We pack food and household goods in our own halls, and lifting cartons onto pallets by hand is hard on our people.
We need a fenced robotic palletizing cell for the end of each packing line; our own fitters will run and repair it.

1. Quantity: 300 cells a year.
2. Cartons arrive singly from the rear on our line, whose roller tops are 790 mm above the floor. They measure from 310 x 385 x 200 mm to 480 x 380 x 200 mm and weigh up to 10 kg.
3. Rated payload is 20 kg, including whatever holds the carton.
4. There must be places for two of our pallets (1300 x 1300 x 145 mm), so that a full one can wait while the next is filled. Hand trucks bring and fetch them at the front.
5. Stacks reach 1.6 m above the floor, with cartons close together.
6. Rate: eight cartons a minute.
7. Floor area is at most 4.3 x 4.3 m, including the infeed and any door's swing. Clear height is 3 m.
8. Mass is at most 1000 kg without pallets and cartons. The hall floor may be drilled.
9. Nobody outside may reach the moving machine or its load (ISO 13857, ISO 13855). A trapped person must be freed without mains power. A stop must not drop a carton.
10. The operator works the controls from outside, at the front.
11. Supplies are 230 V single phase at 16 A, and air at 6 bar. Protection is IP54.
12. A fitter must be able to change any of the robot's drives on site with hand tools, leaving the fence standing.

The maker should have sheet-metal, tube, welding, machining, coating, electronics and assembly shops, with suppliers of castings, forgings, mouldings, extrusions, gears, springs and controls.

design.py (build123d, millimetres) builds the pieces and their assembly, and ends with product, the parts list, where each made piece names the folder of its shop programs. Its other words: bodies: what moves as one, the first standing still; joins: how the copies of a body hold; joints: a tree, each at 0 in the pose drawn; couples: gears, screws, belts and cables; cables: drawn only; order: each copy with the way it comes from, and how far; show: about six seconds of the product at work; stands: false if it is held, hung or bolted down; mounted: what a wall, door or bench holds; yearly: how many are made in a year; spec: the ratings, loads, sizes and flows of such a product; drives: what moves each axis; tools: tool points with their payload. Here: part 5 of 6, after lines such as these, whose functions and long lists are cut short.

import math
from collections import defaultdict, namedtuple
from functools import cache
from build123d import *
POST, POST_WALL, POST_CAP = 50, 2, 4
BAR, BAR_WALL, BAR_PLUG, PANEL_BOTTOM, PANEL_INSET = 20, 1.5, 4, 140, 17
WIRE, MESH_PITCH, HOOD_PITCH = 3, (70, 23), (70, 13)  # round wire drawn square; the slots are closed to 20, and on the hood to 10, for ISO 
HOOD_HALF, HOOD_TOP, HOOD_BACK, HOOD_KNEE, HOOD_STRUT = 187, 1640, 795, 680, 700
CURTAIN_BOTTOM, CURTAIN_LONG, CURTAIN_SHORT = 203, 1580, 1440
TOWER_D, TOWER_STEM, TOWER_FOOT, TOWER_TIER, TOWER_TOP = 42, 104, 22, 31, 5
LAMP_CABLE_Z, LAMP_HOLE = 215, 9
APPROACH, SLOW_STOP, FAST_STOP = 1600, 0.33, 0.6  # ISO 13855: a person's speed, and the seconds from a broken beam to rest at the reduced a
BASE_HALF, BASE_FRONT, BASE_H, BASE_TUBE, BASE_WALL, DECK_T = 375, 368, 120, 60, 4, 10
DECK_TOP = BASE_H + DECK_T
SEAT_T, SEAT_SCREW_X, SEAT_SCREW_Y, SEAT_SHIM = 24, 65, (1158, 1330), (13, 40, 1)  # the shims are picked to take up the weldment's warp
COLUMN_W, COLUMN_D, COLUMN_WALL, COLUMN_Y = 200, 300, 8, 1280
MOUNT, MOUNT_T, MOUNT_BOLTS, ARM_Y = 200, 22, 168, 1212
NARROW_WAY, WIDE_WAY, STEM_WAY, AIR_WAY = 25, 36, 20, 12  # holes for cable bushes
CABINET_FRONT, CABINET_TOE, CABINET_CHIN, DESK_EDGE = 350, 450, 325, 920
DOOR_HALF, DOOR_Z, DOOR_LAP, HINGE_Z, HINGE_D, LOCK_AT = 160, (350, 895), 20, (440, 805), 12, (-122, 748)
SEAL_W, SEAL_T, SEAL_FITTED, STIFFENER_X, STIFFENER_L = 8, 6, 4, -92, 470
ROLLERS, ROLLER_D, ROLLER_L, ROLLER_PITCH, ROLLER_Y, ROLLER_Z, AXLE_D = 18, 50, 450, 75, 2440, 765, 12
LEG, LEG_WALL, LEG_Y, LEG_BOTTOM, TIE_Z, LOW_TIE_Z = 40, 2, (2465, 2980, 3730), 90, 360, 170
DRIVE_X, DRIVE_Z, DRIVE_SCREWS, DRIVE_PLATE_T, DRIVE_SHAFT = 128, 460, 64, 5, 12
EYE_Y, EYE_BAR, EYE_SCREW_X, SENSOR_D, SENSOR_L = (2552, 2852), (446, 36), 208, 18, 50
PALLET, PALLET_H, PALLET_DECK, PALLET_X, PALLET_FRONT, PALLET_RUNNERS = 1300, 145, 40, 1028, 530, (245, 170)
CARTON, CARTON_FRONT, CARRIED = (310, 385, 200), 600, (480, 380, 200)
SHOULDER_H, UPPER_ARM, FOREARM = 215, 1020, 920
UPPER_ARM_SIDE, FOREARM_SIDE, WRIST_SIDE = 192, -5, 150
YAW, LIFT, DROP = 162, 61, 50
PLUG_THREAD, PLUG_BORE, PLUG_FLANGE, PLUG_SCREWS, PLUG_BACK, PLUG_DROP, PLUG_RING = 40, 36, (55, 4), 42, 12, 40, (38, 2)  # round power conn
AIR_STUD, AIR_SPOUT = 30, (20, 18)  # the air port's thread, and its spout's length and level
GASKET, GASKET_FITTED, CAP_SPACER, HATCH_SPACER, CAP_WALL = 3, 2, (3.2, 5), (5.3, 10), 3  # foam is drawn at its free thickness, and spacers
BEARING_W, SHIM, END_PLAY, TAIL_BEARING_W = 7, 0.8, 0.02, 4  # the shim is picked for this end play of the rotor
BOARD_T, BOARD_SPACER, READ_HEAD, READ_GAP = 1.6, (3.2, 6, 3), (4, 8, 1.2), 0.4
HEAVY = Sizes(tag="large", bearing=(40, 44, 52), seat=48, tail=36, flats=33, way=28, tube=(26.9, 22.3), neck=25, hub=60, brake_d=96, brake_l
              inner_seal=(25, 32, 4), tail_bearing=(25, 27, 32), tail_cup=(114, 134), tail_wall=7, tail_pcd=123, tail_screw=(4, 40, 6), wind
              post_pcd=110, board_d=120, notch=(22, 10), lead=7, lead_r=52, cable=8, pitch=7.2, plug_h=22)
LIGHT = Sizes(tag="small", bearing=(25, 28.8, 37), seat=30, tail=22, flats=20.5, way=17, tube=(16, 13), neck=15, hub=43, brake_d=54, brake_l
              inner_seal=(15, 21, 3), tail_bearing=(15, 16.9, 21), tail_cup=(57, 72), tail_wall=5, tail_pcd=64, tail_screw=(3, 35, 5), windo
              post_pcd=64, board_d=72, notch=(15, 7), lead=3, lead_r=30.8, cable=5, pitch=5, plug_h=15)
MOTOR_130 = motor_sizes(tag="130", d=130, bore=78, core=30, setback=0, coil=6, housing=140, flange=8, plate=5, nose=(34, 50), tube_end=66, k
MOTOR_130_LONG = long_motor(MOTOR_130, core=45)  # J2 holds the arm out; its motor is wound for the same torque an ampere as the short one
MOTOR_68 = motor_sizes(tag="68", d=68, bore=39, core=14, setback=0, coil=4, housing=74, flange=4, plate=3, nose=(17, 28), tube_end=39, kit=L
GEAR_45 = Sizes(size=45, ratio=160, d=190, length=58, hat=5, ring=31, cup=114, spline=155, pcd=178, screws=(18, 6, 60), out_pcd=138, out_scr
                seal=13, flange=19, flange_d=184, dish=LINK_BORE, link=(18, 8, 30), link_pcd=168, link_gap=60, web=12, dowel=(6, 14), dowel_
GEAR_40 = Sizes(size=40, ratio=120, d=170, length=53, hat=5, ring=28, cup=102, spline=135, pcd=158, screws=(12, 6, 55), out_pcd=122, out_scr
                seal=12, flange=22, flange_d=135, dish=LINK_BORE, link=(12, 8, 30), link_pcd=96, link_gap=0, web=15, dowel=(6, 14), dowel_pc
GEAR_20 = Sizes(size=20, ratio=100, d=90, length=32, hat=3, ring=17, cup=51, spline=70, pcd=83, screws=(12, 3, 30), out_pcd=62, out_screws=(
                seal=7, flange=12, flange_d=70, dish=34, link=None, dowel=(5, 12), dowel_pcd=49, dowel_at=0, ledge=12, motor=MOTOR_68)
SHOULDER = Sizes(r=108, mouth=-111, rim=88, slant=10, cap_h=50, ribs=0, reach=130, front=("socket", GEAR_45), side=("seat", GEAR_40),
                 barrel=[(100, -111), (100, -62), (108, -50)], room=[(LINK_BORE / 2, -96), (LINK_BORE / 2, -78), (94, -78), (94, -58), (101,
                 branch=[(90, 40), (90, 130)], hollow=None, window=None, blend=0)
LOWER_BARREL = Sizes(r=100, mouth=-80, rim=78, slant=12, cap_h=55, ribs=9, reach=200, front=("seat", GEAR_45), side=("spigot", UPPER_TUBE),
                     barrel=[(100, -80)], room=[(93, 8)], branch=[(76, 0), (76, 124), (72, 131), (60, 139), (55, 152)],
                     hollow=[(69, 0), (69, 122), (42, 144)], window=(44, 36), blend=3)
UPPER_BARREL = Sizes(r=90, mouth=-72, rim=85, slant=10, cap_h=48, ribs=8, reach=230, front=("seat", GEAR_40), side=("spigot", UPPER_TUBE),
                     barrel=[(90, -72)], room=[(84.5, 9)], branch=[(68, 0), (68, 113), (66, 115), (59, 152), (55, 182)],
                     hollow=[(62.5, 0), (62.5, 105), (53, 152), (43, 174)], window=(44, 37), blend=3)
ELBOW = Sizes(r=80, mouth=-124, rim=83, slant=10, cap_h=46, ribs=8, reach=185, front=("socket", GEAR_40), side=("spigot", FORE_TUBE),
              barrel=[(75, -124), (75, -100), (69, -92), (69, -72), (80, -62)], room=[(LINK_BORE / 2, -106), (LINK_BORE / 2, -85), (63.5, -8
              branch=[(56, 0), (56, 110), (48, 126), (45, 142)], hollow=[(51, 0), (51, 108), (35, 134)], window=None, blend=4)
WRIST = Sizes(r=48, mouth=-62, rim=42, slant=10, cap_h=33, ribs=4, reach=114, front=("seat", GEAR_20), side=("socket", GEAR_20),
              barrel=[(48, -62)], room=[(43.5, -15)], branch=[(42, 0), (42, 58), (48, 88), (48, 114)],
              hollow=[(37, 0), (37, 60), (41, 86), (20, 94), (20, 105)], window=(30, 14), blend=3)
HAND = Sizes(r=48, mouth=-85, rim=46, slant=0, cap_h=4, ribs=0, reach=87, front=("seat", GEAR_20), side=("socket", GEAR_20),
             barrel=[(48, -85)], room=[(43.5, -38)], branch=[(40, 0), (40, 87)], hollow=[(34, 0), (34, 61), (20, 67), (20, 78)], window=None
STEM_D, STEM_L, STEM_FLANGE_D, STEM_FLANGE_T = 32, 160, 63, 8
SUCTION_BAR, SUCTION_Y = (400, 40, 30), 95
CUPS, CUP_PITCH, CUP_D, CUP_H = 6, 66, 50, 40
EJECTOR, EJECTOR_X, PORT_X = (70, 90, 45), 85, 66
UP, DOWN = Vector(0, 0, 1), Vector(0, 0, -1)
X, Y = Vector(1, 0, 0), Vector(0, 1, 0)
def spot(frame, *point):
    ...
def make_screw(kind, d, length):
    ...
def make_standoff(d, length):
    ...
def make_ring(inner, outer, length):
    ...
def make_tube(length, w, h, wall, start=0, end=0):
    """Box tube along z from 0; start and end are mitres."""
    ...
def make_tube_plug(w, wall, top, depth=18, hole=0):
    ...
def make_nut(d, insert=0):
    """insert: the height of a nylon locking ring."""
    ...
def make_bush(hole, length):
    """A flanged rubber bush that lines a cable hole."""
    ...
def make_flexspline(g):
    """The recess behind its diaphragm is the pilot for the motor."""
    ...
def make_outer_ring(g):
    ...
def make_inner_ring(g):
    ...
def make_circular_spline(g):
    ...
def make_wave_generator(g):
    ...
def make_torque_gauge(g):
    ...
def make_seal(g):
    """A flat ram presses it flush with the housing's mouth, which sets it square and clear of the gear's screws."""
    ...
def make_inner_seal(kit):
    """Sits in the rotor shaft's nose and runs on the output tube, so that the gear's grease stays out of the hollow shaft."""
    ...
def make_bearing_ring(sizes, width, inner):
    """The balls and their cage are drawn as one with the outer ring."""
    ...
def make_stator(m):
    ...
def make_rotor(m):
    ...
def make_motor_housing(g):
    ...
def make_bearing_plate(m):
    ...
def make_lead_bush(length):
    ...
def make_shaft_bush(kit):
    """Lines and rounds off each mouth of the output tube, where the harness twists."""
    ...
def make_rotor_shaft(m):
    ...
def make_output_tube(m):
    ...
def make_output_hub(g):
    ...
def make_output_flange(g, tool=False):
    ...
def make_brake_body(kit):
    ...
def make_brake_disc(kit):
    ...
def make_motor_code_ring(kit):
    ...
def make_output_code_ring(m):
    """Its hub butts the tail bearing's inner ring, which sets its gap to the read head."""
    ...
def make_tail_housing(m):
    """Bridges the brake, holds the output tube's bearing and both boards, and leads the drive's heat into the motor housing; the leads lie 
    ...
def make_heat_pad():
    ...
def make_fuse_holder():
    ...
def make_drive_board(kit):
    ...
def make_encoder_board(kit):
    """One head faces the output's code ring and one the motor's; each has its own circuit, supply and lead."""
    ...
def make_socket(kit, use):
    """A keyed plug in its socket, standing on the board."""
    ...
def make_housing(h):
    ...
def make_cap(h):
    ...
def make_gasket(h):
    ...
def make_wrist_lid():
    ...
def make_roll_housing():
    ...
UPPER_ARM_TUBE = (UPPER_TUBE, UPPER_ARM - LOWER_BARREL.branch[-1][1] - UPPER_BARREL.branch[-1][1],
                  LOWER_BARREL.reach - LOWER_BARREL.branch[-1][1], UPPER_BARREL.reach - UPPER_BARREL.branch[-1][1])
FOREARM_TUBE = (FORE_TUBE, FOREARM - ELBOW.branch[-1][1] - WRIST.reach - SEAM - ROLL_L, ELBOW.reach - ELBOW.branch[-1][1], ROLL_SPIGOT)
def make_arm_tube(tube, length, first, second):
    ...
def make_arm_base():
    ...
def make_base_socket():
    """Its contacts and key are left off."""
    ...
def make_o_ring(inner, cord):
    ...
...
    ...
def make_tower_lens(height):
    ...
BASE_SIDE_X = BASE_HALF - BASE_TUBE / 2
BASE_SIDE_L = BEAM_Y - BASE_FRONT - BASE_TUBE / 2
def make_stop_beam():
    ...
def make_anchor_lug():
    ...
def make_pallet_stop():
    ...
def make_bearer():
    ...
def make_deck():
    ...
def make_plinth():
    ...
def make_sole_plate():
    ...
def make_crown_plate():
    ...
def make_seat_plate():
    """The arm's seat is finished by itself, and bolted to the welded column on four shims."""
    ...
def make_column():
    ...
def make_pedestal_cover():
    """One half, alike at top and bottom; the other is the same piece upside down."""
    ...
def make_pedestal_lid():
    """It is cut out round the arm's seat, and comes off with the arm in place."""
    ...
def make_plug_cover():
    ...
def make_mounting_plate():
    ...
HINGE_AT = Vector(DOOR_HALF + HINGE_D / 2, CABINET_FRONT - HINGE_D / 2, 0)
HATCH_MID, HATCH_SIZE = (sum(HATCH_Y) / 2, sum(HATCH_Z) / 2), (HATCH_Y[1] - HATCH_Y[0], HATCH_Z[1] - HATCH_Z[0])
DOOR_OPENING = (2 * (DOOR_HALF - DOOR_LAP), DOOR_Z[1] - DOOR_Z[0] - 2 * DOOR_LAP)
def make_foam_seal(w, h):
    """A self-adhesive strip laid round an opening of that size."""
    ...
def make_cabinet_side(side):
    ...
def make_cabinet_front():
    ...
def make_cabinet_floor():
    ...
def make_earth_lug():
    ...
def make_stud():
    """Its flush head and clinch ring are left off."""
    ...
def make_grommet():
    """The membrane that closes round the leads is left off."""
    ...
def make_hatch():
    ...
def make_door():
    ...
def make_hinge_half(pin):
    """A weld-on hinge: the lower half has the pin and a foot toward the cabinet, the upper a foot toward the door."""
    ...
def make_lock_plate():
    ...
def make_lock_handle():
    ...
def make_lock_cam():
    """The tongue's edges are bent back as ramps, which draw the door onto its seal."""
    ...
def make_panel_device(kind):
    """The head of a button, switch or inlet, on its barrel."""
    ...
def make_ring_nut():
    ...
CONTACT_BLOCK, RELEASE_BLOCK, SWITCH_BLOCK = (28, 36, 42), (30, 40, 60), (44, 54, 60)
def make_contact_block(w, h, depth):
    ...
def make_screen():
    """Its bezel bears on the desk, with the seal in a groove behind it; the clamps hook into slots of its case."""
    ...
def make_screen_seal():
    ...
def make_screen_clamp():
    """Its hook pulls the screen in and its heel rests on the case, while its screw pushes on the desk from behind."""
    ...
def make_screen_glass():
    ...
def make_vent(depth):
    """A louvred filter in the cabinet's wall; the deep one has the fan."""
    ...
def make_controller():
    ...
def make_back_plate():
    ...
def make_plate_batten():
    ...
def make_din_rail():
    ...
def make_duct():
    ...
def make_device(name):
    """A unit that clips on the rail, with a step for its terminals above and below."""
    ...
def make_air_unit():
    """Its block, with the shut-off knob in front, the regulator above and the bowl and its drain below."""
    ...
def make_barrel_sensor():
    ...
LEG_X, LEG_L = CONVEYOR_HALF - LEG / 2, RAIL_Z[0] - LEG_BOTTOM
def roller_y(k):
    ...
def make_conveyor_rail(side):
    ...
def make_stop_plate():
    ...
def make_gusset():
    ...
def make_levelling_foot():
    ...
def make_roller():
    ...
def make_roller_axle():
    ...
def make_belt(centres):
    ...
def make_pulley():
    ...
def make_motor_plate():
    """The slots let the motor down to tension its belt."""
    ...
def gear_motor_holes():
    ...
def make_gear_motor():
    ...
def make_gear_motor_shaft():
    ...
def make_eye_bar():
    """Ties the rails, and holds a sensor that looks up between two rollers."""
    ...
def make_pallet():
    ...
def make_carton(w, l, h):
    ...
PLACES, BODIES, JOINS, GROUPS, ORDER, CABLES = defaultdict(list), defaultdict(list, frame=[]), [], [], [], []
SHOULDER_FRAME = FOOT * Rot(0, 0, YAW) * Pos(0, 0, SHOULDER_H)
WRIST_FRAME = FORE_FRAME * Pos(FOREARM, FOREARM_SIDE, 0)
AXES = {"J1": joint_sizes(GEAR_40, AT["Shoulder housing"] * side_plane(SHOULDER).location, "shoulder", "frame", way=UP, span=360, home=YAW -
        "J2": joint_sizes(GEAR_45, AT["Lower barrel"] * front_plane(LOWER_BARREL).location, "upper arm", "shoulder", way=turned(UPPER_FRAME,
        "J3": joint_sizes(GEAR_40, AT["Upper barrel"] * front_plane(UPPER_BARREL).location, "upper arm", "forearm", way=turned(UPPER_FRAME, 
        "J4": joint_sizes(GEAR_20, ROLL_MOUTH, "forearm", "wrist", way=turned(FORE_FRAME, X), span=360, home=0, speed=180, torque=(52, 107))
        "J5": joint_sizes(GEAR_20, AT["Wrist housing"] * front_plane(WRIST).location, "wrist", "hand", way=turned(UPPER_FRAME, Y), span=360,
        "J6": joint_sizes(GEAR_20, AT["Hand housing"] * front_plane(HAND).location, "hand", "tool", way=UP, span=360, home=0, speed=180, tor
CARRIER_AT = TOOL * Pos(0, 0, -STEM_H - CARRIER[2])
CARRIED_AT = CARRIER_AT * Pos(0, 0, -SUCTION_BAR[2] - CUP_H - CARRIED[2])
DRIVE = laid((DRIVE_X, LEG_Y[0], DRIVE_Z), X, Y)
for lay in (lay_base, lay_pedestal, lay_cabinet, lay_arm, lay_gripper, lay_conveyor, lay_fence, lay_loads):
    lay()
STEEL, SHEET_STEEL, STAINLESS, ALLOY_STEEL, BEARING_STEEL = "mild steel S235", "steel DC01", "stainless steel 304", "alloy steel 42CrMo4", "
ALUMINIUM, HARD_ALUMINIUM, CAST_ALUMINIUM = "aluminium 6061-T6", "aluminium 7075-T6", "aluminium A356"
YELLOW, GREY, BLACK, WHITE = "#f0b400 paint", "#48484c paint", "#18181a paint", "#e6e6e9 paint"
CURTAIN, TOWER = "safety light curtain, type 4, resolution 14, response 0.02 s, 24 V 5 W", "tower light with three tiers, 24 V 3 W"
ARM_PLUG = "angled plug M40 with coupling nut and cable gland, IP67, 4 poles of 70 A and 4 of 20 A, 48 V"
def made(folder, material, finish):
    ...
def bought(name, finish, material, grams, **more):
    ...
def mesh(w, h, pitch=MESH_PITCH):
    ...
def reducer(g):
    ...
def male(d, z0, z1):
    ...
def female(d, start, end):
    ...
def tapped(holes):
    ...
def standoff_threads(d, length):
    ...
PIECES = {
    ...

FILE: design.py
    "Output bearing outer 20": bought(reducer(GEAR_20), "steel", BEARING_STEEL, 290),
    "Output bearing inner 20": bought(reducer(GEAR_20), "steel", BEARING_STEEL, 145),
    "Output flange 20": made("output_flange_20", HARD_ALUMINIUM, "aluminium"),
    "Output tube 68": made("output_tube_68", ALLOY_STEEL, "steel"),
    "Brake small": bought("spring-applied brake 1.2 N m, 48 V 7 W, hub with two flats", "zinc steel", STEEL, 135),
    "Brake disc small": bought("spring-applied brake 1.2 N m, 48 V 7 W, hub with two flats", "steel", STEEL, 30),
    "Motor code ring small": bought("magnetic code ring for the motor, small", "dark grey plastic", "stainless steel 430", 28),
    "Output code ring small": bought("magnetic code ring for the output, small", "dark grey plastic", "stainless steel 430", 11),
    "Tail housing small": made("tail_housing_small", ALUMINIUM, "aluminium"),
    "Tail bearing inner small": bought("ball bearing 6702-2RS", "steel", BEARING_STEEL, 1.5),
    "Tail bearing outer small": bought("ball bearing 6702-2RS", "steel", BEARING_STEEL, 2),
    "Encoder board small": bought("absolute encoder board, small, two separate read heads with BiSS Safety, each 5 V 0.1 W", "green plastic", "FR4", 8),
    "Drive board small": made("drive_board_small", "FR4", "green plastic"),
    "Bus plug small": bought("keyed angled plug and socket, 48 V, 2 poles of 20 A at 5 pitch and 5 of 3 A", "black plastic", "PA6", 3),
    "Motor plug small": bought("keyed angled plug and socket, 48 V, 3 poles of 20 A at 5 pitch", "white plastic", "PA6", 3),
    "Lead bush 3": bought("cable grommet 2 x 4 x 3", "black rubber", "rubber silicone", 0.1),
    "Shaft bush small": bought("rounded cable bush for a bore of 13", "white plastic", "PTFE", 0.6),
    "Lip seal 20": bought(f"rotary lip seal {GEAR_20.spline} x {GEAR_20.d} x {GEAR_20.seal}", "black rubber", "rubber NBR", 12),
    "Tool flange": made("tool_flange", HARD_ALUMINIUM, "aluminium"),
    "Wrist fuse": bought("mini blade fuse 20 A 58 V in its holder", "black plastic", "PA6", 9),
    "Shoulder housing": made("shoulder_housing", CAST_ALUMINIUM, BLACK),
    "Lower barrel": made("lower_barrel", CAST_ALUMINIUM, BLACK),
    "Upper barrel": made("upper_barrel", CAST_ALUMINIUM, BLACK),
    "Elbow housing": made("elbow_housing", CAST_ALUMINIUM, BLACK),
    "Wrist housing": made("wrist_housing", CAST_ALUMINIUM, BLACK),
    "Hand housing": made("hand_housing", CAST_ALUMINIUM, BLACK),
    "Roll housing": made("roll_housing", ALUMINIUM, BLACK),
    "Upper arm tube": made("upper_arm_tube", ALUMINIUM, BLACK),
    "Forearm tube": made("forearm_tube", ALUMINIUM, BLACK),
    "Arm base": made("arm_base", ALUMINIUM, BLACK),
    "Mounting plate": made("mounting_plate", STEEL, "blackened steel"),
    "Base socket": bought("flanged socket M40, IP67, 4 poles of 70 A and 4 of 20 A, 48 V", "nickel", "zinc", 190, threads=[male(PLUG_THREAD, 26, 8)]),
    "Socket ring": {"bought": "ORING 38x2", "material": "rubber NBR"},
    "Base plug": bought(ARM_PLUG, "nickel", "zinc", 330),
    "Base plug nut": bought(ARM_PLUG, "nickel", "brass", 90, threads=[female(PLUG_THREAD, (0, 0, 12), (0, 0, 29))]),
    "Air port": bought("bulkhead push-in elbow M12 for tube 6, swivelling, with sealing ring", "nickel", "brass", 45, threads=[male(12, 0, -AIR_STUD)]),
    "Standoff M8x85": bought("hexagon standoff M8 x 85, male to female", "zinc steel", STEEL, 100, threads=standoff_threads(8, 85)),
    "Plug cover": made("plug_cover", SHEET_STEEL, BLACK),
    "Gasket 216": made("gasket_216", "foam", "black rubber"),
    "Cap spacer": bought("spacer sleeve 3.2 x 5 x 2", "nickel", "brass", 0.2),
    "Shoulder cap": made("shoulder_cap", "PC-ABS", "#eeeeef plastic"),
    "Gasket 200": made("gasket_200", "foam", "black rubber"),
    "Lower cap": made("lower_cap", "PC-ABS", "#eeeeef plastic"),
    "Gasket 180": made("gasket_180", "foam", "black rubber"),
    "Upper cap": made("upper_cap", "PC-ABS", "#eeeeef plastic"),
    "Gasket 160": made("gasket_160", "foam", "black rubber"),
    "Elbow cap": made("elbow_cap", "PC-ABS", "#eeeeef plastic"),
    "Gasket 96": made("gasket_96", "foam", "black rubber"),
    "Wrist cap": made("wrist_cap", "PC-ABS", "#eeeeef plastic"),
    "Hand lid": made("hand_lid", ALUMINIUM, BLACK),
    "Stem": made("stem", ALUMINIUM, "aluminium"),
    "Tool plug": bought("round hybrid connector 20 for power, bus and air, with swivelling air port, 48 V 3 A", "black plastic", "PA6", 15),
    "Cable bush 20x8": bought("ribbed cable bush for a hole of 20, 8 long", "black rubber", "rubber EPDM", 1.2),
    "Carrier": made("carrier", ALUMINIUM, "dark grey paint"),
    "Suction bar": made("suction_bar", "aluminium 6063-T6", "aluminium"),
    "Bar end": made("bar_end", ALUMINIUM, "aluminium"),
    "Suction cup": bought("bellows suction cup 50 with flow valve, M10", "#2a2a2c rubber", "rubber NBR", 30, threads=[male(10, 10, 0)]),
    "Hose fitting": bought("push-in fitting M12 for hose 8", "nickel", "brass", 18, threads=[male(12, 0, -10)]),
    "Ejector": bought("multistage vacuum ejector, takes 120 L/min of air at 5 bar and draws 320", "aluminium", ALUMINIUM, 520),
    "Vacuum valve block": bought("vacuum and blow-off valve block with check valve, CAN node and vacuum switch, normally open, 48 V 3 W", "dark grey plastic", "PA6", 430),
    "Conveyor left rail": made("conveyor_left_rail", STAINLESS, "stainless steel"),
    "Conveyor right rail": made("conveyor_right_rail", STAINLESS, "stainless steel"),
    "Roller": bought("conveyor roller 50 x 450 with two grooves, ball bearings and spring-loaded axle", "stainless steel", STAINLESS, 950),
    "Roller axle": bought("conveyor roller 50 x 450 with two grooves, ball bearings and spring-loaded axle", "steel", STEEL, 410),
    "Roller belt": bought("round belt 5, 265 long before it is stretched", "#2f8f5a rubber", "TPU", 7),
    "Stop plate": made("stop_plate", STAINLESS, "stainless steel"),
    "Locking nut": {"bought": "ISO7040 M6"},
    "Sensor bar": made("sensor_bar", STAINLESS, "stainless steel"),
    "Carton sensor": bought("diffuse photo sensor M18 with steel collar, 24 V 0.7 W", "nickel", "brass", 60, threads=[male(18, 0, -50)]),
    "Sensor nut": bought("sensor nut M18 x 1 with toothed face", "nickel", "brass", 8, threads=[female(18, (0, 0, 0), (0, 0, 4))]),
    "Leg": made("leg", STAINLESS, "stainless steel"),
    "Leg tie": made("leg_tie", STAINLESS, "stainless steel"),
    "Gusset": made("gusset", STAINLESS, "stainless steel"),
    "Levelling foot": bought("levelling foot M16 with anchor plate and ribbed tube insert 40", "stainless steel", STAINLESS, 480),
    "Motor plate": made("motor_plate", STAINLESS, "stainless steel"),
    "Gear motor": bought("brushless gear motor 24 V 60 W, 20:1", "dark grey paint", ALUMINIUM, 1900, threads=tapped(gear_motor_holes())),
    "Gear motor shaft": bought("brushless gear motor 24 V 60 W, 20:1", "steel", STEEL, 60),
    "Pulley": made("pulley", ALUMINIUM, "aluminium"),
    "Drive belt": bought("round belt 5, 690 long before it is stretched", "#2f8f5a rubber", "TPU", 18),
    "Post foot": made("post_foot", STEEL, YELLOW),
    "Gate post": made("gate_post", STEEL, YELLOW),
    "Post cap": bought("ribbed tube plug 50 x 50", "#f0b400 plastic", "LDPE", 15),
    "Collar": made("collar", "aluminium 6063-T6", "#202022 paint"),
    "Cable bush 9x2": bought("ribbed cable bush for a hole of 9, 2 long", "black rubber", "rubber EPDM", 0.3),
    "Lamp post cap": bought("threaded tube insert 50 x 50, M12", "#f0b400 plastic", "PA6", 35, threads=[female(12, (0, 0, POST_CAP), (0, 0, -8))]),
    "Post": made("post", STEEL, YELLOW),
    "Short post": made("short_post", STEEL, YELLOW),
    "Stile": made("stile", STEEL, GREY),
    "Stile plug": bought("ribbed tube plug 20 x 20", "black plastic", "LDPE", 2),
    "Rail desk": made("rail_desk", STEEL, GREY),
    "Upright desk": made("upright_desk", STEEL, GREY),
    "Mesh desk": mesh(*panel_mesh("desk")),
    "Hood post": made("hood_post", STEEL, GREY),
    "Infill rail": made("infill_rail", STEEL, GREY),
    "Infill mesh": mesh(*INFILL_MESH),
    "Hood roof bar": made("hood_roof_bar", STEEL, GREY),
    "Hood back bar": made("hood_back_bar", STEEL, GREY),
    "Hood sill": made("hood_sill", STEEL, GREY),
    "Hood brace": made("hood_brace", STEEL, GREY),
    "Hood strut": made("hood_strut", STEEL, GREY),
    "Hood side mesh": bought(f"welded wire mesh {HOOD_PITCH[1]} x {HOOD_PITCH[0]} x {WIRE}, cut to the hood's side, with an edge wire", GREY, STEEL, 800),
    "Hood tie": made("hood_tie", STEEL, GREY),
    "Hood roof mesh": mesh(*HOOD_ROOF_MESH, HOOD_PITCH),
    "Hood back mesh": mesh(*HOOD_BACK_MESH, HOOD_PITCH),
    "Rail front": made("rail_front", STEEL, GREY),
    "Upright": made("upright", STEEL, GREY),
    "Mesh front": mesh(*panel_mesh("front")),
    "Rail middle": made("rail_middle", STEEL, GREY),
    "Mesh middle": mesh(*panel_mesh("middle")),
    "Rail back": made("rail_back", STEEL, GREY),
    "Mesh back": mesh(*panel_mesh("back")),
    "Rail rear": made("rail_rear", STEEL, GREY),
    "Mesh rear": mesh(*panel_mesh("rear")),
    "Rail niche": made("rail_niche", STEEL, GREY),
    "Mesh niche": mesh(*panel_mesh("niche")),
    "Rail infeed": made("rail_infeed", STEEL, GREY),
    "Upright infeed": made("upright_infeed", STEEL, GREY),
    "Mesh infeed": mesh(*panel_mesh("infeed")),
    "Upright cap": made("upright_cap", SHEET_STEEL, GREY),
    "Kick plate front": made("kick_plate_front", SHEET_STEEL, GREY),
    "Kick plate middle": made("kick_plate_middle", SHEET_STEEL, GREY),
    "Kick plate back": made("kick_plate_back", SHEET_STEEL, GREY),
    "Kick plate rear": made("kick_plate_rear", SHEET_STEEL, GREY),
    "Kick plate niche": made("kick_plate_niche", SHEET_STEEL, GREY),
    "Infeed plate": made("infeed_plate", SHEET_STEEL, GREY),
    "Curtain long": bought(CURTAIN, YELLOW, "aluminium 6063-T6", 2300),
    "Curtain window long": bought(CURTAIN, "#1a1012 plastic", "acrylic", 85),
    "Curtain cap": bought(CURTAIN, "black plastic", "PBT", 70),
    "Curtain short": bought(CURTAIN, YELLOW, "aluminium 6063-T6", 2100),
    "Curtain window short": bought(CURTAIN, "#1a1012 plastic", "acrylic", 78),
    "Tower stem": bought(TOWER, "#e4e4e6 plastic", "PC", 90, threads=[male(12, 0, -10)]),
    "Green lens": bought(TOWER, "#3fa35a plastic", "PC", 35),
    "Amber lens": bought(TOWER, "#f0a030 plastic", "PC", 35),
    "Red lens": bought(TOWER, "#e0443c plastic", "PC", 35),
    "Tower top": bought(TOWER, "#e4e4e6 plastic", "PC", 6),
    "Pallet": bought("plastic pallet 1300 x 1300", "#1f4080 plastic", "HDPE", 24000, prop=True),
    "Carton": bought("filled carton", "#9a7647 paint", "card", 7000, prop=True),
    "Carried carton": bought("filled carton, large", "#9a7647 paint", "card", 10000, prop=True),
    "Button screw M3x5": {"bought": "ISO7380 M3x5"},
    "Button screw M3x10": {"bought": "ISO7380 M3x10"},
    "Button screw M3x12": {"bought": "ISO7380 M3x12"},
    "Button screw M5x8": {"bought": "ISO7380 M5x8"},
    "Button screw M5x10": {"bought": "ISO7380 M5x10"},
    "Button screw M5x12": {"bought": "ISO7380 M5x12"},
    "Button screw M5x14": {"bought": "ISO7380 M5x14"},
    "Button screw M6x12": {"bought": "ISO7380 M6x12"},
    "Button screw M6x14": {"bought": "ISO7380 M6x14"},
    "Button screw M8x12": {"bought": "ISO7380 M8x12"},
    "Cap screw M3x10": {"bought": "ISO4762 M3x10"},
    "Cap screw M3x16": {"bought": "ISO4762 M3x16"},
    "Cap screw M3x30": {"bought": "ISO4762 M3x30"},
    "Cap screw M3x35": {"bought": "ISO4762 M3x35"},
    "Cap screw M4x10": {"bought": "ISO4762 M4x10"},
    "Cap screw M4x12": {"bought": "ISO4762 M4x12"},
    "Cap screw M4x20": {"bought": "ISO4762 M4x20"},
    "Cap screw M4x40": {"bought": "ISO4762 M4x40"},
    "Cap screw M5x12": {"bought": "ISO4762 M5x12"},
    "Cap screw M5x50": {"bought": "ISO4762 M5x50"},
    "Cap screw M6x16": {"bought": "ISO4762 M6x16"},
    "Cap screw M6x25": {"bought": "ISO4762 M6x25"},
    "Cap screw M6x55": {"bought": "ISO4762 M6x55"},
    "Cap screw M6x60": {"bought": "ISO4762 M6x60"},
    "Cap screw M8x25": {"bought": "ISO4762 M8x25"},
    "Cap screw M8x30": {"bought": "ISO4762 M8x30"},
    "Cap screw M10x30": {"bought": "ISO4762 M10x30"},
    "Cap screw M12x30": {"bought": "ISO4762 M12x30"},
    "Cap screw M12x40": {"bought": "ISO4762 M12x40"},
    "Cap screw M16x55": {"bought": "ISO4762 M16x55"},
    "Countersunk screw M3x8": {"bought": "ISO10642 M3x8"},
    "Countersunk screw M4x10": {"bought": "ISO10642 M4x10"},
    "Countersunk screw M5x12": {"bought": "ISO10642 M5x12"},
    "Dowel 3x12": {"bought": "ISO2338 3x12"},
    "Dowel 4x20": {"bought": "ISO2338 4x20"},
    "Dowel 5x12": {"bought": "ISO2338 5x12"},
    "Dowel 6x14": {"bought": "ISO2338 6x14"},
    "Dowel 8x45": {"bought": "ISO2338 8x45"},
    "Hex screw M8x16": {"bought": "ISO4017 M8x16"},
    "Set screw M4x8": {"bought": "ISO4026 M4x8"},
    "Set screw M4x16": {"bought": "ISO4026 M4x16"},
    "Set screw M5x10": {"bought": "ISO4026 M5x10"},
}

# ================================================================ joints and drives
JOINTS, COUPLES, DRIVES = [], [], []
LINKS = ["frame", "shoulder", "upper arm", "forearm", "wrist", "hand", "tool"]


def hinge(name, base, body, at, axis, **more):
    JOINTS.append({"name": name, "type": "hinge", "on": base, "moves": body, "at": list(at), "axis": list(axis), **more})


for (name, j), base, link in zip(AXES.items(), LINKS, LINKS[1:]):
    hinge(name, base, link, j.at.position, j.way, range=[-j.span - j.home, j.span - j.home])
    hinge(name + " rotor", j.housing, name + " rotor", j.at.position, j.way)
    ratio, driven = (j.gear.ratio + 1, j.spline) if j.housing == base else (-j.gear.ratio - 1, j.flexspline)
    COUPLES.append({"follows": name + " rotor", "drive": name, "ratio": ratio, "between": [j.generator, driven], "unit": True})
    DRIVES.append({"joint": name, "by": [j.stator, j.magnets], "rated": j.torque[0], "peak": j.torque[1], "speed": j.speed, "brake": True})
hinge("conveyor", "frame", "pulley", DRIVE.position, X)
DRIVES.append({"joint": "conveyor", "by": ["Gear motor-1", "Gear motor shaft-1"], "rated": 3.4, "peak": 5, "speed": 900})
for k in range(1, ROLLERS + 1):
    hinge(f"roller {k}", "frame", f"roller {k}", (0, roller_y(k - 1), ROLLER_Z), X)
    drive, wheel, belt = (f"roller {k - 1}", f"Roller-{k - 1}", f"Roller belt-{k - 1}") if k > 1 else ("conveyor", "Pulley-1", "Drive belt-1")
    COUPLES.append({"follows": f"roller {k}", "drive": drive, "between": [f"Roller-{k}", wheel], "belt": belt})
hinge("door", "frame", "door", HINGE_AT, UP, range=[0, 108], after={"lock": 90}, holds_by="hand", lifts_off=True)
hinge("lock", "door", "lock", (LOCK_AT[0], CABINET_FRONT, LOCK_AT[1]), Y, range=[0, 90], holds_by=["Lock handle-1", "Lock plate-1"])


def reaching(x, y, bottom, roll=0):
    """The joints' turns that hold the carton plumb and square, with its bottom's middle at this point."""
    aside, drop = WRIST_SIDE - FOREARM_SIDE, WRIST_FRAME.position.Z - CARRIED_AT.position.Z
    out, up = math.sqrt(x**2 + (y - ARM_Y)**2 - aside**2), bottom + drop - SHOULDER_FRAME.position.Z
    yaw = math.degrees(math.atan2(y - ARM_Y, x) + math.atan2(aside, out))
    bend = math.acos((out**2 + up**2 - UPPER_ARM**2 - FOREARM**2) / (2 * UPPER_ARM * FOREARM))
    lift = math.degrees(math.atan2(up, out) + math.atan2(FOREARM * math.sin(bend), UPPER_ARM + FOREARM * math.cos(bend)))
    turn, j2, j3 = (yaw + 90) % 360 - 90 - YAW, LIFT - lift, math.degrees(bend) - LIFT - DROP
    return {name: round(v, 1) for name, v in zip(AXES, (turn, j2, j3, roll, -j2 - j3, -turn))}


ROLLER_TOP, PICK_Y, LEFT_PLACE, RIGHT_PLACE = ROLLER_Z + ROLLER_D / 2, 2640, (-PALLET_X, 1500), (PALLET_X, 1300)
SHOW = [{"move": reaching(*LEFT_PLACE, PALLET_H + CARTON[2] + 3), "seconds": 1},
        {"move": {**reaching(*LEFT_PLACE, 1100), "conveyor": 360}, "seconds": 0.8},
        {"move": {**reaching(0, PICK_Y - 200, 1100, 10), "conveyor": 900}, "seconds": 1.1},
        {"move": {**reaching(0, PICK_Y, ROLLER_TOP + 3), "conveyor": 1260}, "seconds": 0.8},
        {"move": reaching(0, PICK_Y - 200, 1100), "seconds": 0.8},
        {"move": reaching(*RIGHT_PLACE, 1000, -10), "seconds": 1.1},
        {"move": reaching(*RIGHT_PLACE, PALLET_H + 3), "seconds": 0.9}]
SAFE_Y, FULL_SPEED_Y = APPROACH * SLOW_STOP, APPROACH * FAST_STOP
assert CARTON_FRONT > SAFE_Y and min(LEFT_PLACE[1], RIGHT_PLACE[1]) - CARRIED[1] / 2 > FULL_SPEED_Y


def copies(*pieces):
    return [f"{piece}-{k + 1}" for piece in pieces for k in range(len(PLACES[piece]))]


# The feet of fence and conveyor and the base's lugs are anchored to the floor; the anchors belong to the building and are not drawn
ON_FLOOR = [name for name, at in zip(copies("Post foot"), PLACES["Post foot"]) if at.position.Z == 0] + copies("Stop beam", "Anchor lug", "Levelling foot")

# The vacuum draws air in at each cup, along the suction bar, and out by its fitting to the ejector.
FLOWS = [{"of": "air", "bar": 0.6, "bore": 5, "in": list(spot(CARRIER_AT, x, side * SUCTION_Y, 3 - SUCTION_BAR[2] - CUP_H)), "out": list(spot(CARRIER_AT, side * PORT_X, side * SUCTION_Y, 16))}
         for side in (-1, 1) for x in cup_places()]

if __name__ == "__main__":
    assembly = Compound(children=[
        *[at * make_stop_beam() for at in PLACES["Stop beam"]],  # Stop beam
        *[at * make_tube(BASE_SIDE_L, BASE_TUBE, BASE_H, BASE_WALL, 45) for at in PLACES["Base side"]],  # Base side
        *[at * make_tube(2 * BASE_SIDE_X, BASE_TUBE, BASE_H, BASE_WALL, 45, -45) for at in PLACES["Base front"]],  # Base front
        *[at * make_bearer() for at in PLACES["Bearer"]],  # Bearer
        *[at * make_anchor_lug() for at in PLACES["Anchor lug"]],  # Anchor lug
        *[at * make_pallet_stop() for at in PLACES["Pallet stop"]],  # Pallet stop
        *[at * make_deck() for at in PLACES["Deck"]],  # Deck
        *[at * make_plinth() for at in PLACES["Plinth"]],  # Plinth
        *[at * make_bush(NARROW_WAY, BASE_WALL) for at in PLACES["Cable bush 25x4"]],  # Cable bush 25x4
        *[at * make_bush(WIDE_WAY, DECK_T) for at in PLACES["Cable bush 36x10"]],  # Cable bush 36x10
        *[at * make_tube_plug(BASE_H, BASE_WALL, 5) for at in PLACES["Beam plug"]],  # Beam plug
        *[at * make_barrel_sensor() for at in PLACES["Pallet sensor"]],  # Pallet sensor
        *[at * make_sole_plate() for at in PLACES["Sole plate"]],  # Sole plate
        *[at * make_column() for at in PLACES["Column"]],  # Column
        *[at * make_crown_plate() for at in PLACES["Crown plate"]],  # Crown plate
        *[at * make_ring(*SEAT_SHIM) for at in PLACES["Seat shim"]],  # Seat shim
        *[at * make_seat_plate() for at in PLACES["Seat plate"]],  # Seat plate
        *[at * make_pedestal_cover() for at in PLACES["Pedestal cover"]],  # Pedestal cover
        *[at * make_bush(NARROW_WAY, COLUMN_WALL) for at in PLACES["Cable bush 25x8"]],  # Cable bush 25x8
        *[at * make_pedestal_lid() for at in PLACES["Pedestal lid"]],  # Pedestal lid
        *[at * make_bush(WIDE_WAY, SEAT_T) for at in PLACES["Cable bush 36x24"]],  # Cable bush 36x24
        *[at * make_bush(AIR_WAY, SEAT_T) for at in PLACES["Cable bush 12x24"]],  # Cable bush 12x24
        *[at * make_cabinet_floor() for at in PLACES["Cabinet floor"]],  # Cabinet floor
        *[at * make_cabinet_front() for at in PLACES["Cabinet front"]],  # Cabinet front
        *[at * make_cabinet_side(1) for at in PLACES["Cabinet right side"]],  # Cabinet right side
        *[at * make_cabinet_side(-1) for at in PLACES["Cabinet left side"]],  # Cabinet left side
        *[at * make_plate_batten() for at in PLACES["Plate batten"]],  # Plate batten
        *[at * make_door() for at in PLACES["Door"]],  # Door
        *[at * make_bar(STIFFENER_L) for at in PLACES["Door stiffener"]],  # Door stiffener
        *[at * make_foam_seal(*DOOR_OPENING) for at in PLACES["Door seal"]],  # Door seal
        *[at * make_hinge_half(True) for at in PLACES["Hinge pin half"]],  # Hinge pin half
        *[at * make_hinge_half(False) for at in PLACES["Hinge eye half"]],  # Hinge eye half
        *[at * make_stud() for at in PLACES["Earth stud"]],  # Earth stud
        *[at * make_earth_lug() for at in PLACES["Earth lug"]],  # Earth lug
        *[at * make_nut(5) for at in PLACES["Earth nut"]],  # Earth nut
        *[at * make_rivet_nut() for at in PLACES["Rivet nut"]],  # Rivet nut
        *[at * make_lock_plate() for at in PLACES["Lock plate"]],  # Lock plate
        *[at * make_lock_handle() for at in PLACES["Lock handle"]],  # Lock handle
        *[at * make_ring_nut() for at in PLACES["Ring nut"]],  # Ring nut
        *[at * make_lock_cam() for at in PLACES["Lock cam"]],  # Lock cam
        *[at * make_grommet() for at in PLACES["Grommet"]],  # Grommet
        *[at * make_panel_device("stop") for at in PLACES["Stop button"]],  # Stop button
        *[at * make_contact_block(*CONTACT_BLOCK) for at in PLACES["Contact block"]],  # Contact block
        *[at * make_panel_device("button") for at in PLACES["Start button"]],  # Start button
        *[at * make_panel_device("button") for at in PLACES["Reset button"]],  # Reset button
        *[at * make_panel_device("knob") for at in PLACES["Bay selector"]],  # Bay selector
        *[at * make_panel_device("air") for at in PLACES["Air inlet"]],  # Air inlet
        *[at * make_panel_device("inlet") for at in PLACES["Mains inlet"]],  # Mains inlet
        *[at * make_panel_device("gland") for at in PLACES["Cable gland"]],  # Cable gland
        *[at * make_panel_device("knob") for at in PLACES["Isolator"]],  # Isolator
        *[at * make_contact_block(*SWITCH_BLOCK) for at in PLACES["Isolator block"]],  # Isolator block
        *[at * make_panel_device("key") for at in PLACES["Release switch"]],  # Release switch
        *[at * make_contact_block(*RELEASE_BLOCK) for at in PLACES["Release block"]],  # Release block
        *[at * make_device("Release battery") for at in PLACES["Release battery"]],  # Release battery
        *[at * make_controller() for at in PLACES["Arm controller"]],  # Arm controller
        *[at * make_back_plate() for at in PLACES["Back plate"]],  # Back plate
        *[at * make_duct() for at in PLACES["Wiring duct"]],  # Wiring duct
        *[at * make_din_rail() for at in PLACES["DIN rail"]],  # DIN rail
        *[at * make_device("Terminal strip") for at in PLACES["Terminal strip"]],  # Terminal strip
        *[at * make_device("Circuit protector") for at in PLACES["Circuit protector"]],  # Circuit protector
        *[at * make_air_unit() for at in PLACES["Air service unit"]],  # Air service unit
        *[at * make_device("Breaker") for at in PLACES["Breaker"]],  # Breaker
        *[at * make_device("Contactor") for at in PLACES["Contactor"]],  # Contactor
        *[at * make_device("Supply 24 V") for at in PLACES["Supply 24 V"]],  # Supply 24 V
        *[at * make_device("Safety controller") for at in PLACES["Safety controller"]],  # Safety controller
        *[at * make_device("IO module") for at in PLACES["IO module"]],  # IO module
        *[at * make_device("Network switch") for at in PLACES["Network switch"]],  # Network switch
        *[at * make_device("Conveyor drive") for at in PLACES["Conveyor drive"]],  # Conveyor drive
        *[at * make_screen() for at in PLACES["Touch screen"]],  # Touch screen
        *[at * make_vent(55) for at in PLACES["Filter fan"]],  # Filter fan
        *[at * make_screen_glass() for at in PLACES["Touch screen glass"]],  # Touch screen glass
        *[at * make_screen_seal() for at in PLACES["Screen seal"]],  # Screen seal
        *[at * make_screen_clamp() for at in PLACES["Screen clamp"]],  # Screen clamp
        *[at * make_hatch() for at in PLACES["Hatch"]],  # Hatch
        *[at * make_vent(18) for at in PLACES["Outlet filter"]],  # Outlet filter
        *[at * make_foam_seal(*HATCH_SIZE) for at in PLACES["Hatch seal"]],  # Hatch seal
        *[at * make_ring(*HATCH_SPACER, SEAL_FITTED) for at in PLACES["Hatch spacer"]],  # Hatch spacer
        *[at * make_motor_housing(GEAR_40) for at in PLACES["Motor housing 40"]],  # Motor housing 40
        *[at * make_stator(MOTOR_130) for at in PLACES["Stator 130"]],  # Stator 130
        *[at * make_bearing_plate(MOTOR_130) for at in PLACES["Bearing plate 130"]],  # Bearing plate 130
        *[at * make_rotor_shaft(MOTOR_130) for at in PLACES["Rotor shaft 130"]],  # Rotor shaft 130
        *[at * make_rotor(MOTOR_130) for at in PLACES["Rotor 130"]],  # Rotor 130
        *[at * make_bearing_ring(HEAVY.bearing, BEARING_W, True) for at in PLACES["Bearing inner large"]],  # Bearing inner large
        *[at * make_bearing_ring(HEAVY.bearing, BEARING_W, False) for at in PLACES["Bearing outer large"]],  # Bearing outer large
        *[at * make_ring(HEAVY.bearing[2] - 5, HEAVY.bearing[2] - 0.5, SHIM) for at in PLACES["Bearing shim large"]],  # Bearing shim large
        *[at * make_inner_seal(HEAVY) for at in PLACES["Inner seal large"]],  # Inner seal large
        *[at * make_wave_generator(GEAR_40) for at in PLACES["Wave generator 40"]],  # Wave generator 40
        *[at * make_flexspline(GEAR_40) for at in PLACES["Flexspline 40"]],  # Flexspline 40
        *[at * make_torque_gauge(GEAR_40) for at in PLACES["Torque gauge 40"]],  # Torque gauge 40
        *[at * make_circular_spline(GEAR_40) for at in PLACES["Circular spline 40"]],  # Circular spline 40
        *[at * make_outer_ring(GEAR_40) for at in PLACES["Output bearing outer 40"]],  # Output bearing outer 40
        *[at * make_inner_ring(GEAR_40) for at in PLACES["Output bearing inner 40"]],  # Output bearing inner 40
        *[at * make_output_flange(GEAR_40) for at in PLACES["Output flange 40"]],  # Output flange 40
        *[at * make_output_tube(MOTOR_130) for at in PLACES["Output tube 130"]],  # Output tube 130
        *[at * make_brake_body(HEAVY) for at in PLACES["Brake large"]],  # Brake large
        *[at * make_brake_disc(HEAVY) for at in PLACES["Brake disc large"]],  # Brake disc large
        *[at * make_motor_code_ring(HEAVY) for at in PLACES["Motor code ring large"]],  # Motor code ring large
        *[at * make_output_code_ring(MOTOR_130) for at in PLACES["Output code ring large"]],  # Output code ring large
        *[at * make_tail_housing(MOTOR_130) for at in PLACES["Tail housing large"]],  # Tail housing large
        *[at * make_bearing_ring(HEAVY.tail_bearing, TAIL_BEARING_W, True) for at in PLACES["Tail bearing inner large"]],  # Tail bearing inner large
        *[at * make_bearing_ring(HEAVY.tail_bearing, TAIL_BEARING_W, False) for at in PLACES["Tail bearing outer large"]],  # Tail bearing outer large
        *[at * make_encoder_board(HEAVY) for at in PLACES["Encoder board large"]],  # Encoder board large
        *[at * make_ring(*BOARD_SPACER) for at in PLACES["Board spacer"]],  # Board spacer
        *[at * make_heat_pad() for at in PLACES["Heat pad"]],  # Heat pad
        *[at * make_drive_board(HEAVY) for at in PLACES["Drive board large"]],  # Drive board large
        *[at * make_socket(HEAVY, "in") for at in PLACES["Bus plug large"]],  # Bus plug large
        *[at * make_socket(HEAVY, "motor") for at in PLACES["Motor plug large"]],  # Motor plug large
        *[at * make_socket(LIGHT, "brake") for at in PLACES["Signal plug"]],  # Signal plug
        *[at * make_lead_bush(MOTOR_130.plate) for at in PLACES["Lead bush 5"]],  # Lead bush 5
        *[at * make_shaft_bush(HEAVY) for at in PLACES["Shaft bush large"]],  # Shaft bush large

        *[at * make_seal(GEAR_40) for at in PLACES["Lip seal 40"]],  # Lip seal 40
        *[at * make_motor_housing(GEAR_45) for at in PLACES["Motor housing 45"]],  # Motor housing 45
        *[at * make_stator(MOTOR_130_LONG) for at in PLACES["Stator 130 long"]],  # Stator 130 long
        *[at * make_rotor_shaft(MOTOR_130_LONG) for at in PLACES["Rotor shaft 130 long"]],  # Rotor shaft 130 long
        *[at * make_rotor(MOTOR_130_LONG) for at in PLACES["Rotor 130 long"]],  # Rotor 130 long
        *[at * make_output_tube(MOTOR_130_LONG) for at in PLACES["Output tube 130 long"]],  # Output tube 130 long
        *[at * make_wave_generator(GEAR_45) for at in PLACES["Wave generator 45"]],  # Wave generator 45
        *[at * make_flexspline(GEAR_45) for at in PLACES["Flexspline 45"]],  # Flexspline 45
        *[at * make_torque_gauge(GEAR_45) for at in PLACES["Torque gauge 45"]],  # Torque gauge 45
        *[at * make_circular_spline(GEAR_45) for at in PLACES["Circular spline 45"]],  # Circular spline 45
        *[at * make_outer_ring(GEAR_45) for at in PLACES["Output bearing outer 45"]],  # Output bearing outer 45
        *[at * make_inner_ring(GEAR_45) for at in PLACES["Output bearing inner 45"]],  # Output bearing inner 45
        *[at * make_output_flange(GEAR_45) for at in PLACES["Output flange 45"]],  # Output flange 45
        *[at * make_output_hub(GEAR_45) for at in PLACES["Output hub 45"]],  # Output hub 45
        *[at * make_seal(GEAR_45) for at in PLACES["Lip seal 45"]],  # Lip seal 45
        *[at * make_motor_housing(GEAR_20) for at in PLACES["Motor housing 20"]],  # Motor housing 20
        *[at * make_stator(MOTOR_68) for at in PLACES["Stator 68"]],  # Stator 68
        *[at * make_bearing_plate(MOTOR_68) for at in PLACES["Bearing plate 68"]],  # Bearing plate 68
        *[at * make_rotor_shaft(MOTOR_68) for at in PLACES["Rotor shaft 68"]],  # Rotor shaft 68
        *[at * make_rotor(MOTOR_68) for at in PLACES["Rotor 68"]],  # Rotor 68
        *[at * make_bearing_ring(LIGHT.bearing, BEARING_W, True) for at in PLACES["Bearing inner small"]],  # Bearing inner small
        *[at * make_bearing_ring(LIGHT.bearing, BEARING_W, False) for at in PLACES["Bearing outer small"]],  # Bearing outer small
        *[at * make_ring(LIGHT.bearing[2] - 5, LIGHT.bearing[2] - 0.5, SHIM) for at in PLACES["Bearing shim small"]],  # Bearing shim small
        *[at * make_inner_seal(LIGHT) for at in PLACES["Inner seal small"]],  # Inner seal small
        *[at * make_wave_generator(GEAR_20) for at in PLACES["Wave generator 20"]],  # Wave generator 20
        *[at * make_flexspline(GEAR_20) for at in PLACES["Flexspline 20"]],  # Flexspline 20
        *[at * make_torque_gauge(GEAR_20) for at in PLACES["Torque gauge 20"]],  # Torque gauge 20
        *[at * make_circular_spline(GEAR_20) for at in PLACES["Circular spline 20"]],  # Circular spline 20
        *[at * make_outer_ring(GEAR_20) for at in PLACES["Output bearing outer 20"]],  # Output bearing outer 20
        *[at * make_inner_ring(GEAR_20) for at in PLACES["Output bearing inner 20"]],  # Output bearing inner 20
        *[at * make_output_flange(GEAR_20) for at in PLACES["Output flange 20"]],  # Output flange 20
        *[at * make_output_tube(MOTOR_68) for at in PLACES["Output tube 68"]],  # Output tube 68
        *[at * make_brake_body(LIGHT) for at in PLACES["Brake small"]],  # Brake small
        *[at * make_brake_disc(LIGHT) for at in PLACES["Brake disc small"]],  # Brake disc small
        *[at * make_motor_code_ring(LIGHT) for at in PLACES["Motor code ring small"]],  # Motor code ring small
        *[at * make_output_code_ring(MOTOR_68) for at in PLACES["Output code ring small"]],  # Output code ring small
        *[at * make_tail_housing(MOTOR_68) for at in PLACES["Tail housing small"]],  # Tail housing small
        *[at * make_bearing_ring(LIGHT.tail_bearing, TAIL_BEARING_W, True) for at in PLACES["Tail bearing inner small"]],  # Tail bearing inner small
        *[at * make_bearing_ring(LIGHT.tail_bearing, TAIL_BEARING_W, False) for at in PLACES["Tail bearing outer small"]],  # Tail bearing outer small
        *[at * make_encoder_board(LIGHT) for at in PLACES["Encoder board small"]],  # Encoder board small
        *[at * make_drive_board(LIGHT) for at in PLACES["Drive board small"]],  # Drive board small
        *[at * make_socket(LIGHT, "in") for at in PLACES["Bus plug small"]],  # Bus plug small
        *[at * make_socket(LIGHT, "motor") for at in PLACES["Motor plug small"]],  # Motor plug small
        *[at * make_lead_bush(MOTOR_68.plate) for at in PLACES["Lead bush 3"]],  # Lead bush 3
        *[at * make_shaft_bush(LIGHT) for at in PLACES["Shaft bush small"]],  # Shaft bush small
        *[at * make_seal(GEAR_20) for at in PLACES["Lip seal 20"]],  # Lip seal 20
        *[at * make_output_flange(GEAR_20, True) for at in PLACES["Tool flange"]],  # Tool flange
        *[at * make_fuse_holder() for at in PLACES["Wrist fuse"]],  # Wrist fuse
        *[at * make_housing(SHOULDER) for at in PLACES["Shoulder housing"]],  # Shoulder housing
        *[at * make_housing(LOWER_BARREL) for at in PLACES["Lower barrel"]],  # Lower barrel
        *[at * make_housing(UPPER_BARREL) for at in PLACES["Upper barrel"]],  # Upper barrel
        *[at * make_housing(ELBOW) for at in PLACES["Elbow housing"]],  # Elbow housing
        *[at * make_housing(WRIST) for at in PLACES["Wrist housing"]],  # Wrist housing
        *[at * make_housing(HAND) for at in PLACES["Hand housing"]],  # Hand housing
        *[at * make_roll_housing() for at in PLACES["Roll housing"]],  # Roll housing
        *[at * make_arm_tube(*UPPER_ARM_TUBE) for at in PLACES["Upper arm tube"]],  # Upper arm tube
        *[at * make_arm_tube(*FOREARM_TUBE) for at in PLACES["Forearm tube"]],  # Forearm tube
        *[at * make_arm_base() for at in PLACES["Arm base"]],  # Arm base
        *[at * make_mounting_plate() for at in PLACES["Mounting plate"]],  # Mounting plate
        *[at * make_base_socket() for at in PLACES["Base socket"]],  # Base socket
        *[at * make_o_ring(*PLUG_RING) for at in PLACES["Socket ring"]],  # Socket ring
        *[at * make_base_plug() for at in PLACES["Base plug"]],  # Base plug
        *[at * make_base_plug_nut() for at in PLACES["Base plug nut"]],  # Base plug nut
        *[at * make_air_port() for at in PLACES["Air port"]],  # Air port
        *[at * make_standoff(8, 85) for at in PLACES["Standoff M8x85"]],  # Standoff M8x85
        *[at * make_plug_cover() for at in PLACES["Plug cover"]],  # Plug cover
        *[at * make_gasket(SHOULDER) for at in PLACES["Gasket 216"]],  # Gasket 216
        *[at * make_ring(*CAP_SPACER, GASKET_FITTED) for at in PLACES["Cap spacer"]],  # Cap spacer
        *[at * make_cap(SHOULDER) for at in PLACES["Shoulder cap"]],  # Shoulder cap
        *[at * make_gasket(LOWER_BARREL) for at in PLACES["Gasket 200"]],  # Gasket 200
        *[at * make_cap(LOWER_BARREL) for at in PLACES["Lower cap"]],  # Lower cap
        *[at * make_gasket(UPPER_BARREL) for at in PLACES["Gasket 180"]],  # Gasket 180
        *[at * make_cap(UPPER_BARREL) for at in PLACES["Upper cap"]],  # Upper cap
        *[at * make_gasket(ELBOW) for at in PLACES["Gasket 160"]],  # Gasket 160
        *[at * make_cap(ELBOW) for at in PLACES["Elbow cap"]],  # Elbow cap
        *[at * make_gasket(WRIST) for at in PLACES["Gasket 96"]],  # Gasket 96
        *[at * make_cap(WRIST) for at in PLACES["Wrist cap"]],  # Wrist cap
        *[at * make_wrist_lid() for at in PLACES["Hand lid"]],  # Hand lid
        *[at * make_stem() for at in PLACES["Stem"]],  # Stem
        *[at * make_tool_plug() for at in PLACES["Tool plug"]],  # Tool plug
        *[at * make_bush(STEM_WAY, STEM_FLANGE_T) for at in PLACES["Cable bush 20x8"]],  # Cable bush 20x8
        *[at * make_carrier() for at in PLACES["Carrier"]],  # Carrier
        *[at * make_suction_bar() for at in PLACES["Suction bar"]],  # Suction bar
        *[at * make_bar_end() for at in PLACES["Bar end"]],  # Bar end
        *[at * make_cup() for at in PLACES["Suction cup"]],  # Suction cup
        *[at * make_fitting() for at in PLACES["Hose fitting"]],  # Hose fitting
        *[at * make_ejector(True) for at in PLACES["Ejector"]],  # Ejector
        *[at * make_ejector(False) for at in PLACES["Vacuum valve block"]],  # Vacuum valve block
        *[at * make_conveyor_rail(-1) for at in PLACES["Conveyor left rail"]],  # Conveyor left rail
        *[at * make_conveyor_rail(1) for at in PLACES["Conveyor right rail"]],  # Conveyor right rail
        *[at * make_roller() for at in PLACES["Roller"]],  # Roller
        *[at * make_roller_axle() for at in PLACES["Roller axle"]],  # Roller axle
        *[at * make_belt(ROLLER_PITCH) for at in PLACES["Roller belt"]],  # Roller belt
        *[at * make_stop_plate() for at in PLACES["Stop plate"]],  # Stop plate
        *[at * make_nut(6, 1.8) for at in PLACES["Locking nut"]],  # Locking nut
        *[at * make_eye_bar() for at in PLACES["Sensor bar"]],  # Sensor bar
        *[at * make_barrel_sensor() for at in PLACES["Carton sensor"]],  # Carton sensor
        *[at * make_nut(SENSOR_D) for at in PLACES["Sensor nut"]],  # Sensor nut
        *[at * make_tube(LEG_L, LEG, LEG, LEG_WALL) for at in PLACES["Leg"]],  # Leg
        *[at * make_tube(2 * LEG_X - LEG, LEG, LEG, LEG_WALL) for at in PLACES["Leg tie"]],  # Leg tie
        *[at * make_gusset() for at in PLACES["Gusset"]],  # Gusset
        *[at * make_levelling_foot() for at in PLACES["Levelling foot"]],  # Levelling foot
        *[at * make_motor_plate() for at in PLACES["Motor plate"]],  # Motor plate
        *[at * make_gear_motor() for at in PLACES["Gear motor"]],  # Gear motor
        *[at * make_gear_motor_shaft() for at in PLACES["Gear motor shaft"]],  # Gear motor shaft
        *[at * make_pulley() for at in PLACES["Pulley"]],  # Pulley
        *[at * make_belt(math.hypot(ROLLER_Y - LEG_Y[0], ROLLER_Z - DRIVE_Z)) for at in PLACES["Drive belt"]],  # Drive belt
        *[at * make_post_foot() for at in PLACES["Post foot"]],  # Post foot
        *[at * make_gate_post() for at in PLACES["Gate post"]],  # Gate post
        *[at * make_tube_plug(POST, POST_WALL, POST_CAP) for at in PLACES["Post cap"]],  # Post cap
        *[at * make_collar() for at in PLACES["Collar"]],  # Collar
        *[at * make_bush(LAMP_HOLE, POST_WALL) for at in PLACES["Cable bush 9x2"]],  # Cable bush 9x2
        *[at * make_tube_plug(POST, POST_WALL, POST_CAP, hole=12) for at in PLACES["Lamp post cap"]],  # Lamp post cap
        *[at * make_tube(POST_L, POST, POST, POST_WALL) for at in PLACES["Post"]],  # Post
        *[at * make_tube(POST_L - DECK_TOP, POST, POST, POST_WALL) for at in PLACES["Short post"]],  # Short post
        *[at * make_stile() for at in PLACES["Stile"]],  # Stile
        *[at * make_tube_plug(BAR, BAR_WALL, BAR_PLUG, 10) for at in PLACES["Stile plug"]],  # Stile plug
        *[at * make_bar(rail_length("desk")) for at in PLACES["Rail desk"]],  # Rail desk
        *[at * make_upright("desk") for at in PLACES["Upright desk"]],  # Upright desk
        *[at * make_mesh(*panel_mesh("desk")) for at in PLACES["Mesh desk"]],  # Mesh desk
        *[at * make_bar(HOOD_TOP - PANEL_BOTTOM) for at in PLACES["Hood post"]],  # Hood post
        *[at * make_bar(INFILL) for at in PLACES["Infill rail"]],  # Infill rail
        *[at * make_mesh(*INFILL_MESH) for at in PLACES["Infill mesh"]],  # Infill mesh
        *[at * make_bar(*hood_bar(0)) for at in PLACES["Hood roof bar"]],  # Hood roof bar
        *[at * make_bar(*hood_bar(1)) for at in PLACES["Hood back bar"]],  # Hood back bar
        *[at * make_bar(*hood_bar(2)) for at in PLACES["Hood sill"]],  # Hood sill
        *[at * make_bar(*hood_bar(3)) for at in PLACES["Hood brace"]],  # Hood brace
        *[at * make_bar(HOOD_STRUT_L, 0, 45) for at in PLACES["Hood strut"]],  # Hood strut
        *[at * make_hood_mesh() for at in PLACES["Hood side mesh"]],  # Hood side mesh
        *[at * make_bar(HOOD_WIDTH) for at in PLACES["Hood tie"]],  # Hood tie
        *[at * make_mesh(*HOOD_ROOF_MESH, HOOD_PITCH) for at in PLACES["Hood roof mesh"]],  # Hood roof mesh
        *[at * make_mesh(*HOOD_BACK_MESH, HOOD_PITCH) for at in PLACES["Hood back mesh"]],  # Hood back mesh
        *[at * make_bar(rail_length("front")) for at in PLACES["Rail front"]],  # Rail front
        *[at * make_upright("front") for at in PLACES["Upright"]],  # Upright
        *[at * make_mesh(*panel_mesh("front")) for at in PLACES["Mesh front"]],  # Mesh front
        *[at * make_bar(rail_length("middle")) for at in PLACES["Rail middle"]],  # Rail middle
        *[at * make_mesh(*panel_mesh("middle")) for at in PLACES["Mesh middle"]],  # Mesh middle
        *[at * make_bar(rail_length("back")) for at in PLACES["Rail back"]],  # Rail back
        *[at * make_mesh(*panel_mesh("back")) for at in PLACES["Mesh back"]],  # Mesh back
        *[at * make_bar(rail_length("rear")) for at in PLACES["Rail rear"]],  # Rail rear
        *[at * make_mesh(*panel_mesh("rear")) for at in PLACES["Mesh rear"]],  # Mesh rear
        *[at * make_bar(rail_length("niche")) for at in PLACES["Rail niche"]],  # Rail niche
        *[at * make_mesh(*panel_mesh("niche")) for at in PLACES["Mesh niche"]],  # Mesh niche
        *[at * make_bar(rail_length("infeed")) for at in PLACES["Rail infeed"]],  # Rail infeed
        *[at * make_upright("infeed") for at in PLACES["Upright infeed"]],  # Upright infeed
        *[at * make_mesh(*panel_mesh("infeed")) for at in PLACES["Mesh infeed"]],  # Mesh infeed
        *[at * make_upright_cap() for at in PLACES["Upright cap"]],  # Upright cap
        *[at * make_kick_plate("front") for at in PLACES["Kick plate front"]],  # Kick plate front
        *[at * make_kick_plate("middle") for at in PLACES["Kick plate middle"]],  # Kick plate middle
        *[at * make_kick_plate("back") for at in PLACES["Kick plate back"]],  # Kick plate back
        *[at * make_kick_plate("rear") for at in PLACES["Kick plate rear"]],  # Kick plate rear
        *[at * make_kick_plate("niche") for at in PLACES["Kick plate niche"]],  # Kick plate niche
        *[at * make_infeed_plate() for at in PLACES["Infeed plate"]],  # Infeed plate
        *[at * make_curtain_body(CURTAIN_LONG) for at in PLACES["Curtain long"]],  # Curtain long
        *[at * make_curtain_window(CURTAIN_LONG) for at in PLACES["Curtain window long"]],  # Curtain window long
        *[at * make_curtain_cap() for at in PLACES["Curtain cap"]],  # Curtain cap
        *[at * make_curtain_body(CURTAIN_SHORT) for at in PLACES["Curtain short"]],  # Curtain short
        *[at * make_curtain_window(CURTAIN_SHORT) for at in PLACES["Curtain window short"]],  # Curtain window short
        *[at * make_tower_stem() for at in PLACES["Tower stem"]],  # Tower stem
        *[at * make_tower_lens(TOWER_TIER) for at in PLACES["Green lens"]],  # Green lens
        *[at * make_tower_lens(TOWER_TIER) for at in PLACES["Amber lens"]],  # Amber lens
        *[at * make_tower_lens(TOWER_TIER) for at in PLACES["Red lens"]],  # Red lens
        *[at * make_tower_lens(TOWER_TOP) for at in PLACES["Tower top"]],  # Tower top
        *[at * make_pallet() for at in PLACES["Pallet"]],  # Pallet
        *[at * make_carton(*CARTON) for at in PLACES["Carton"]],  # Carton
        *[at * make_carton(*CARRIED) for at in PLACES["Carried carton"]],  # Carried carton
        *[at * make_screw("Button", 3, 5) for at in PLACES["Button screw M3x5"]],  # Button screw M3x5
        *[at * make_screw("Button", 3, 10) for at in PLACES["Button screw M3x10"]],  # Button screw M3x10
        *[at * make_screw("Button", 3, 12) for at in PLACES["Button screw M3x12"]],  # Button screw M3x12
        *[at * make_screw("Button", 5, 8) for at in PLACES["Button screw M5x8"]],  # Button screw M5x8
        *[at * make_screw("Button", 5, 10) for at in PLACES["Button screw M5x10"]],  # Button screw M5x10
        *[at * make_screw("Button", 5, 12) for at in PLACES["Button screw M5x12"]],  # Button screw M5x12
        *[at * make_screw("Button", 5, 14) for at in PLACES["Button screw M5x14"]],  # Button screw M5x14
        *[at * make_screw("Button", 6, 12) for at in PLACES["Button screw M6x12"]],  # Button screw M6x12
        *[at * make_screw("Button", 6, 14) for at in PLACES["Button screw M6x14"]],  # Button screw M6x14
        *[at * make_screw("Button", 8, 12) for at in PLACES["Button screw M8x12"]],  # Button screw M8x12
        *[at * make_screw("Cap", 3, 10) for at in PLACES["Cap screw M3x10"]],  # Cap screw M3x10
        *[at * make_screw("Cap", 3, 16) for at in PLACES["Cap screw M3x16"]],  # Cap screw M3x16
        *[at * make_screw("Cap", 3, 30) for at in PLACES["Cap screw M3x30"]],  # Cap screw M3x30
        *[at * make_screw("Cap", 3, 35) for at in PLACES["Cap screw M3x35"]],  # Cap screw M3x35
        *[at * make_screw("Cap", 4, 10) for at in PLACES["Cap screw M4x10"]],  # Cap screw M4x10
        *[at * make_screw("Cap", 4, 12) for at in PLACES["Cap screw M4x12"]],  # Cap screw M4x12
        *[at * make_screw("Cap", 4, 20) for at in PLACES["Cap screw M4x20"]],  # Cap screw M4x20
        *[at * make_screw("Cap", 4, 40) for at in PLACES["Cap screw M4x40"]],  # Cap screw M4x40
        *[at * make_screw("Cap", 5, 12) for at in PLACES["Cap screw M5x12"]],  # Cap screw M5x12
        *[at * make_screw("Cap", 5, 50) for at in PLACES["Cap screw M5x50"]],  # Cap screw M5x50
        *[at * make_screw("Cap", 6, 16) for at in PLACES["Cap screw M6x16"]],  # Cap screw M6x16
        *[at * make_screw("Cap", 6, 25) for at in PLACES["Cap screw M6x25"]],  # Cap screw M6x25
        *[at * make_screw("Cap", 6, 55) for at in PLACES["Cap screw M6x55"]],  # Cap screw M6x55
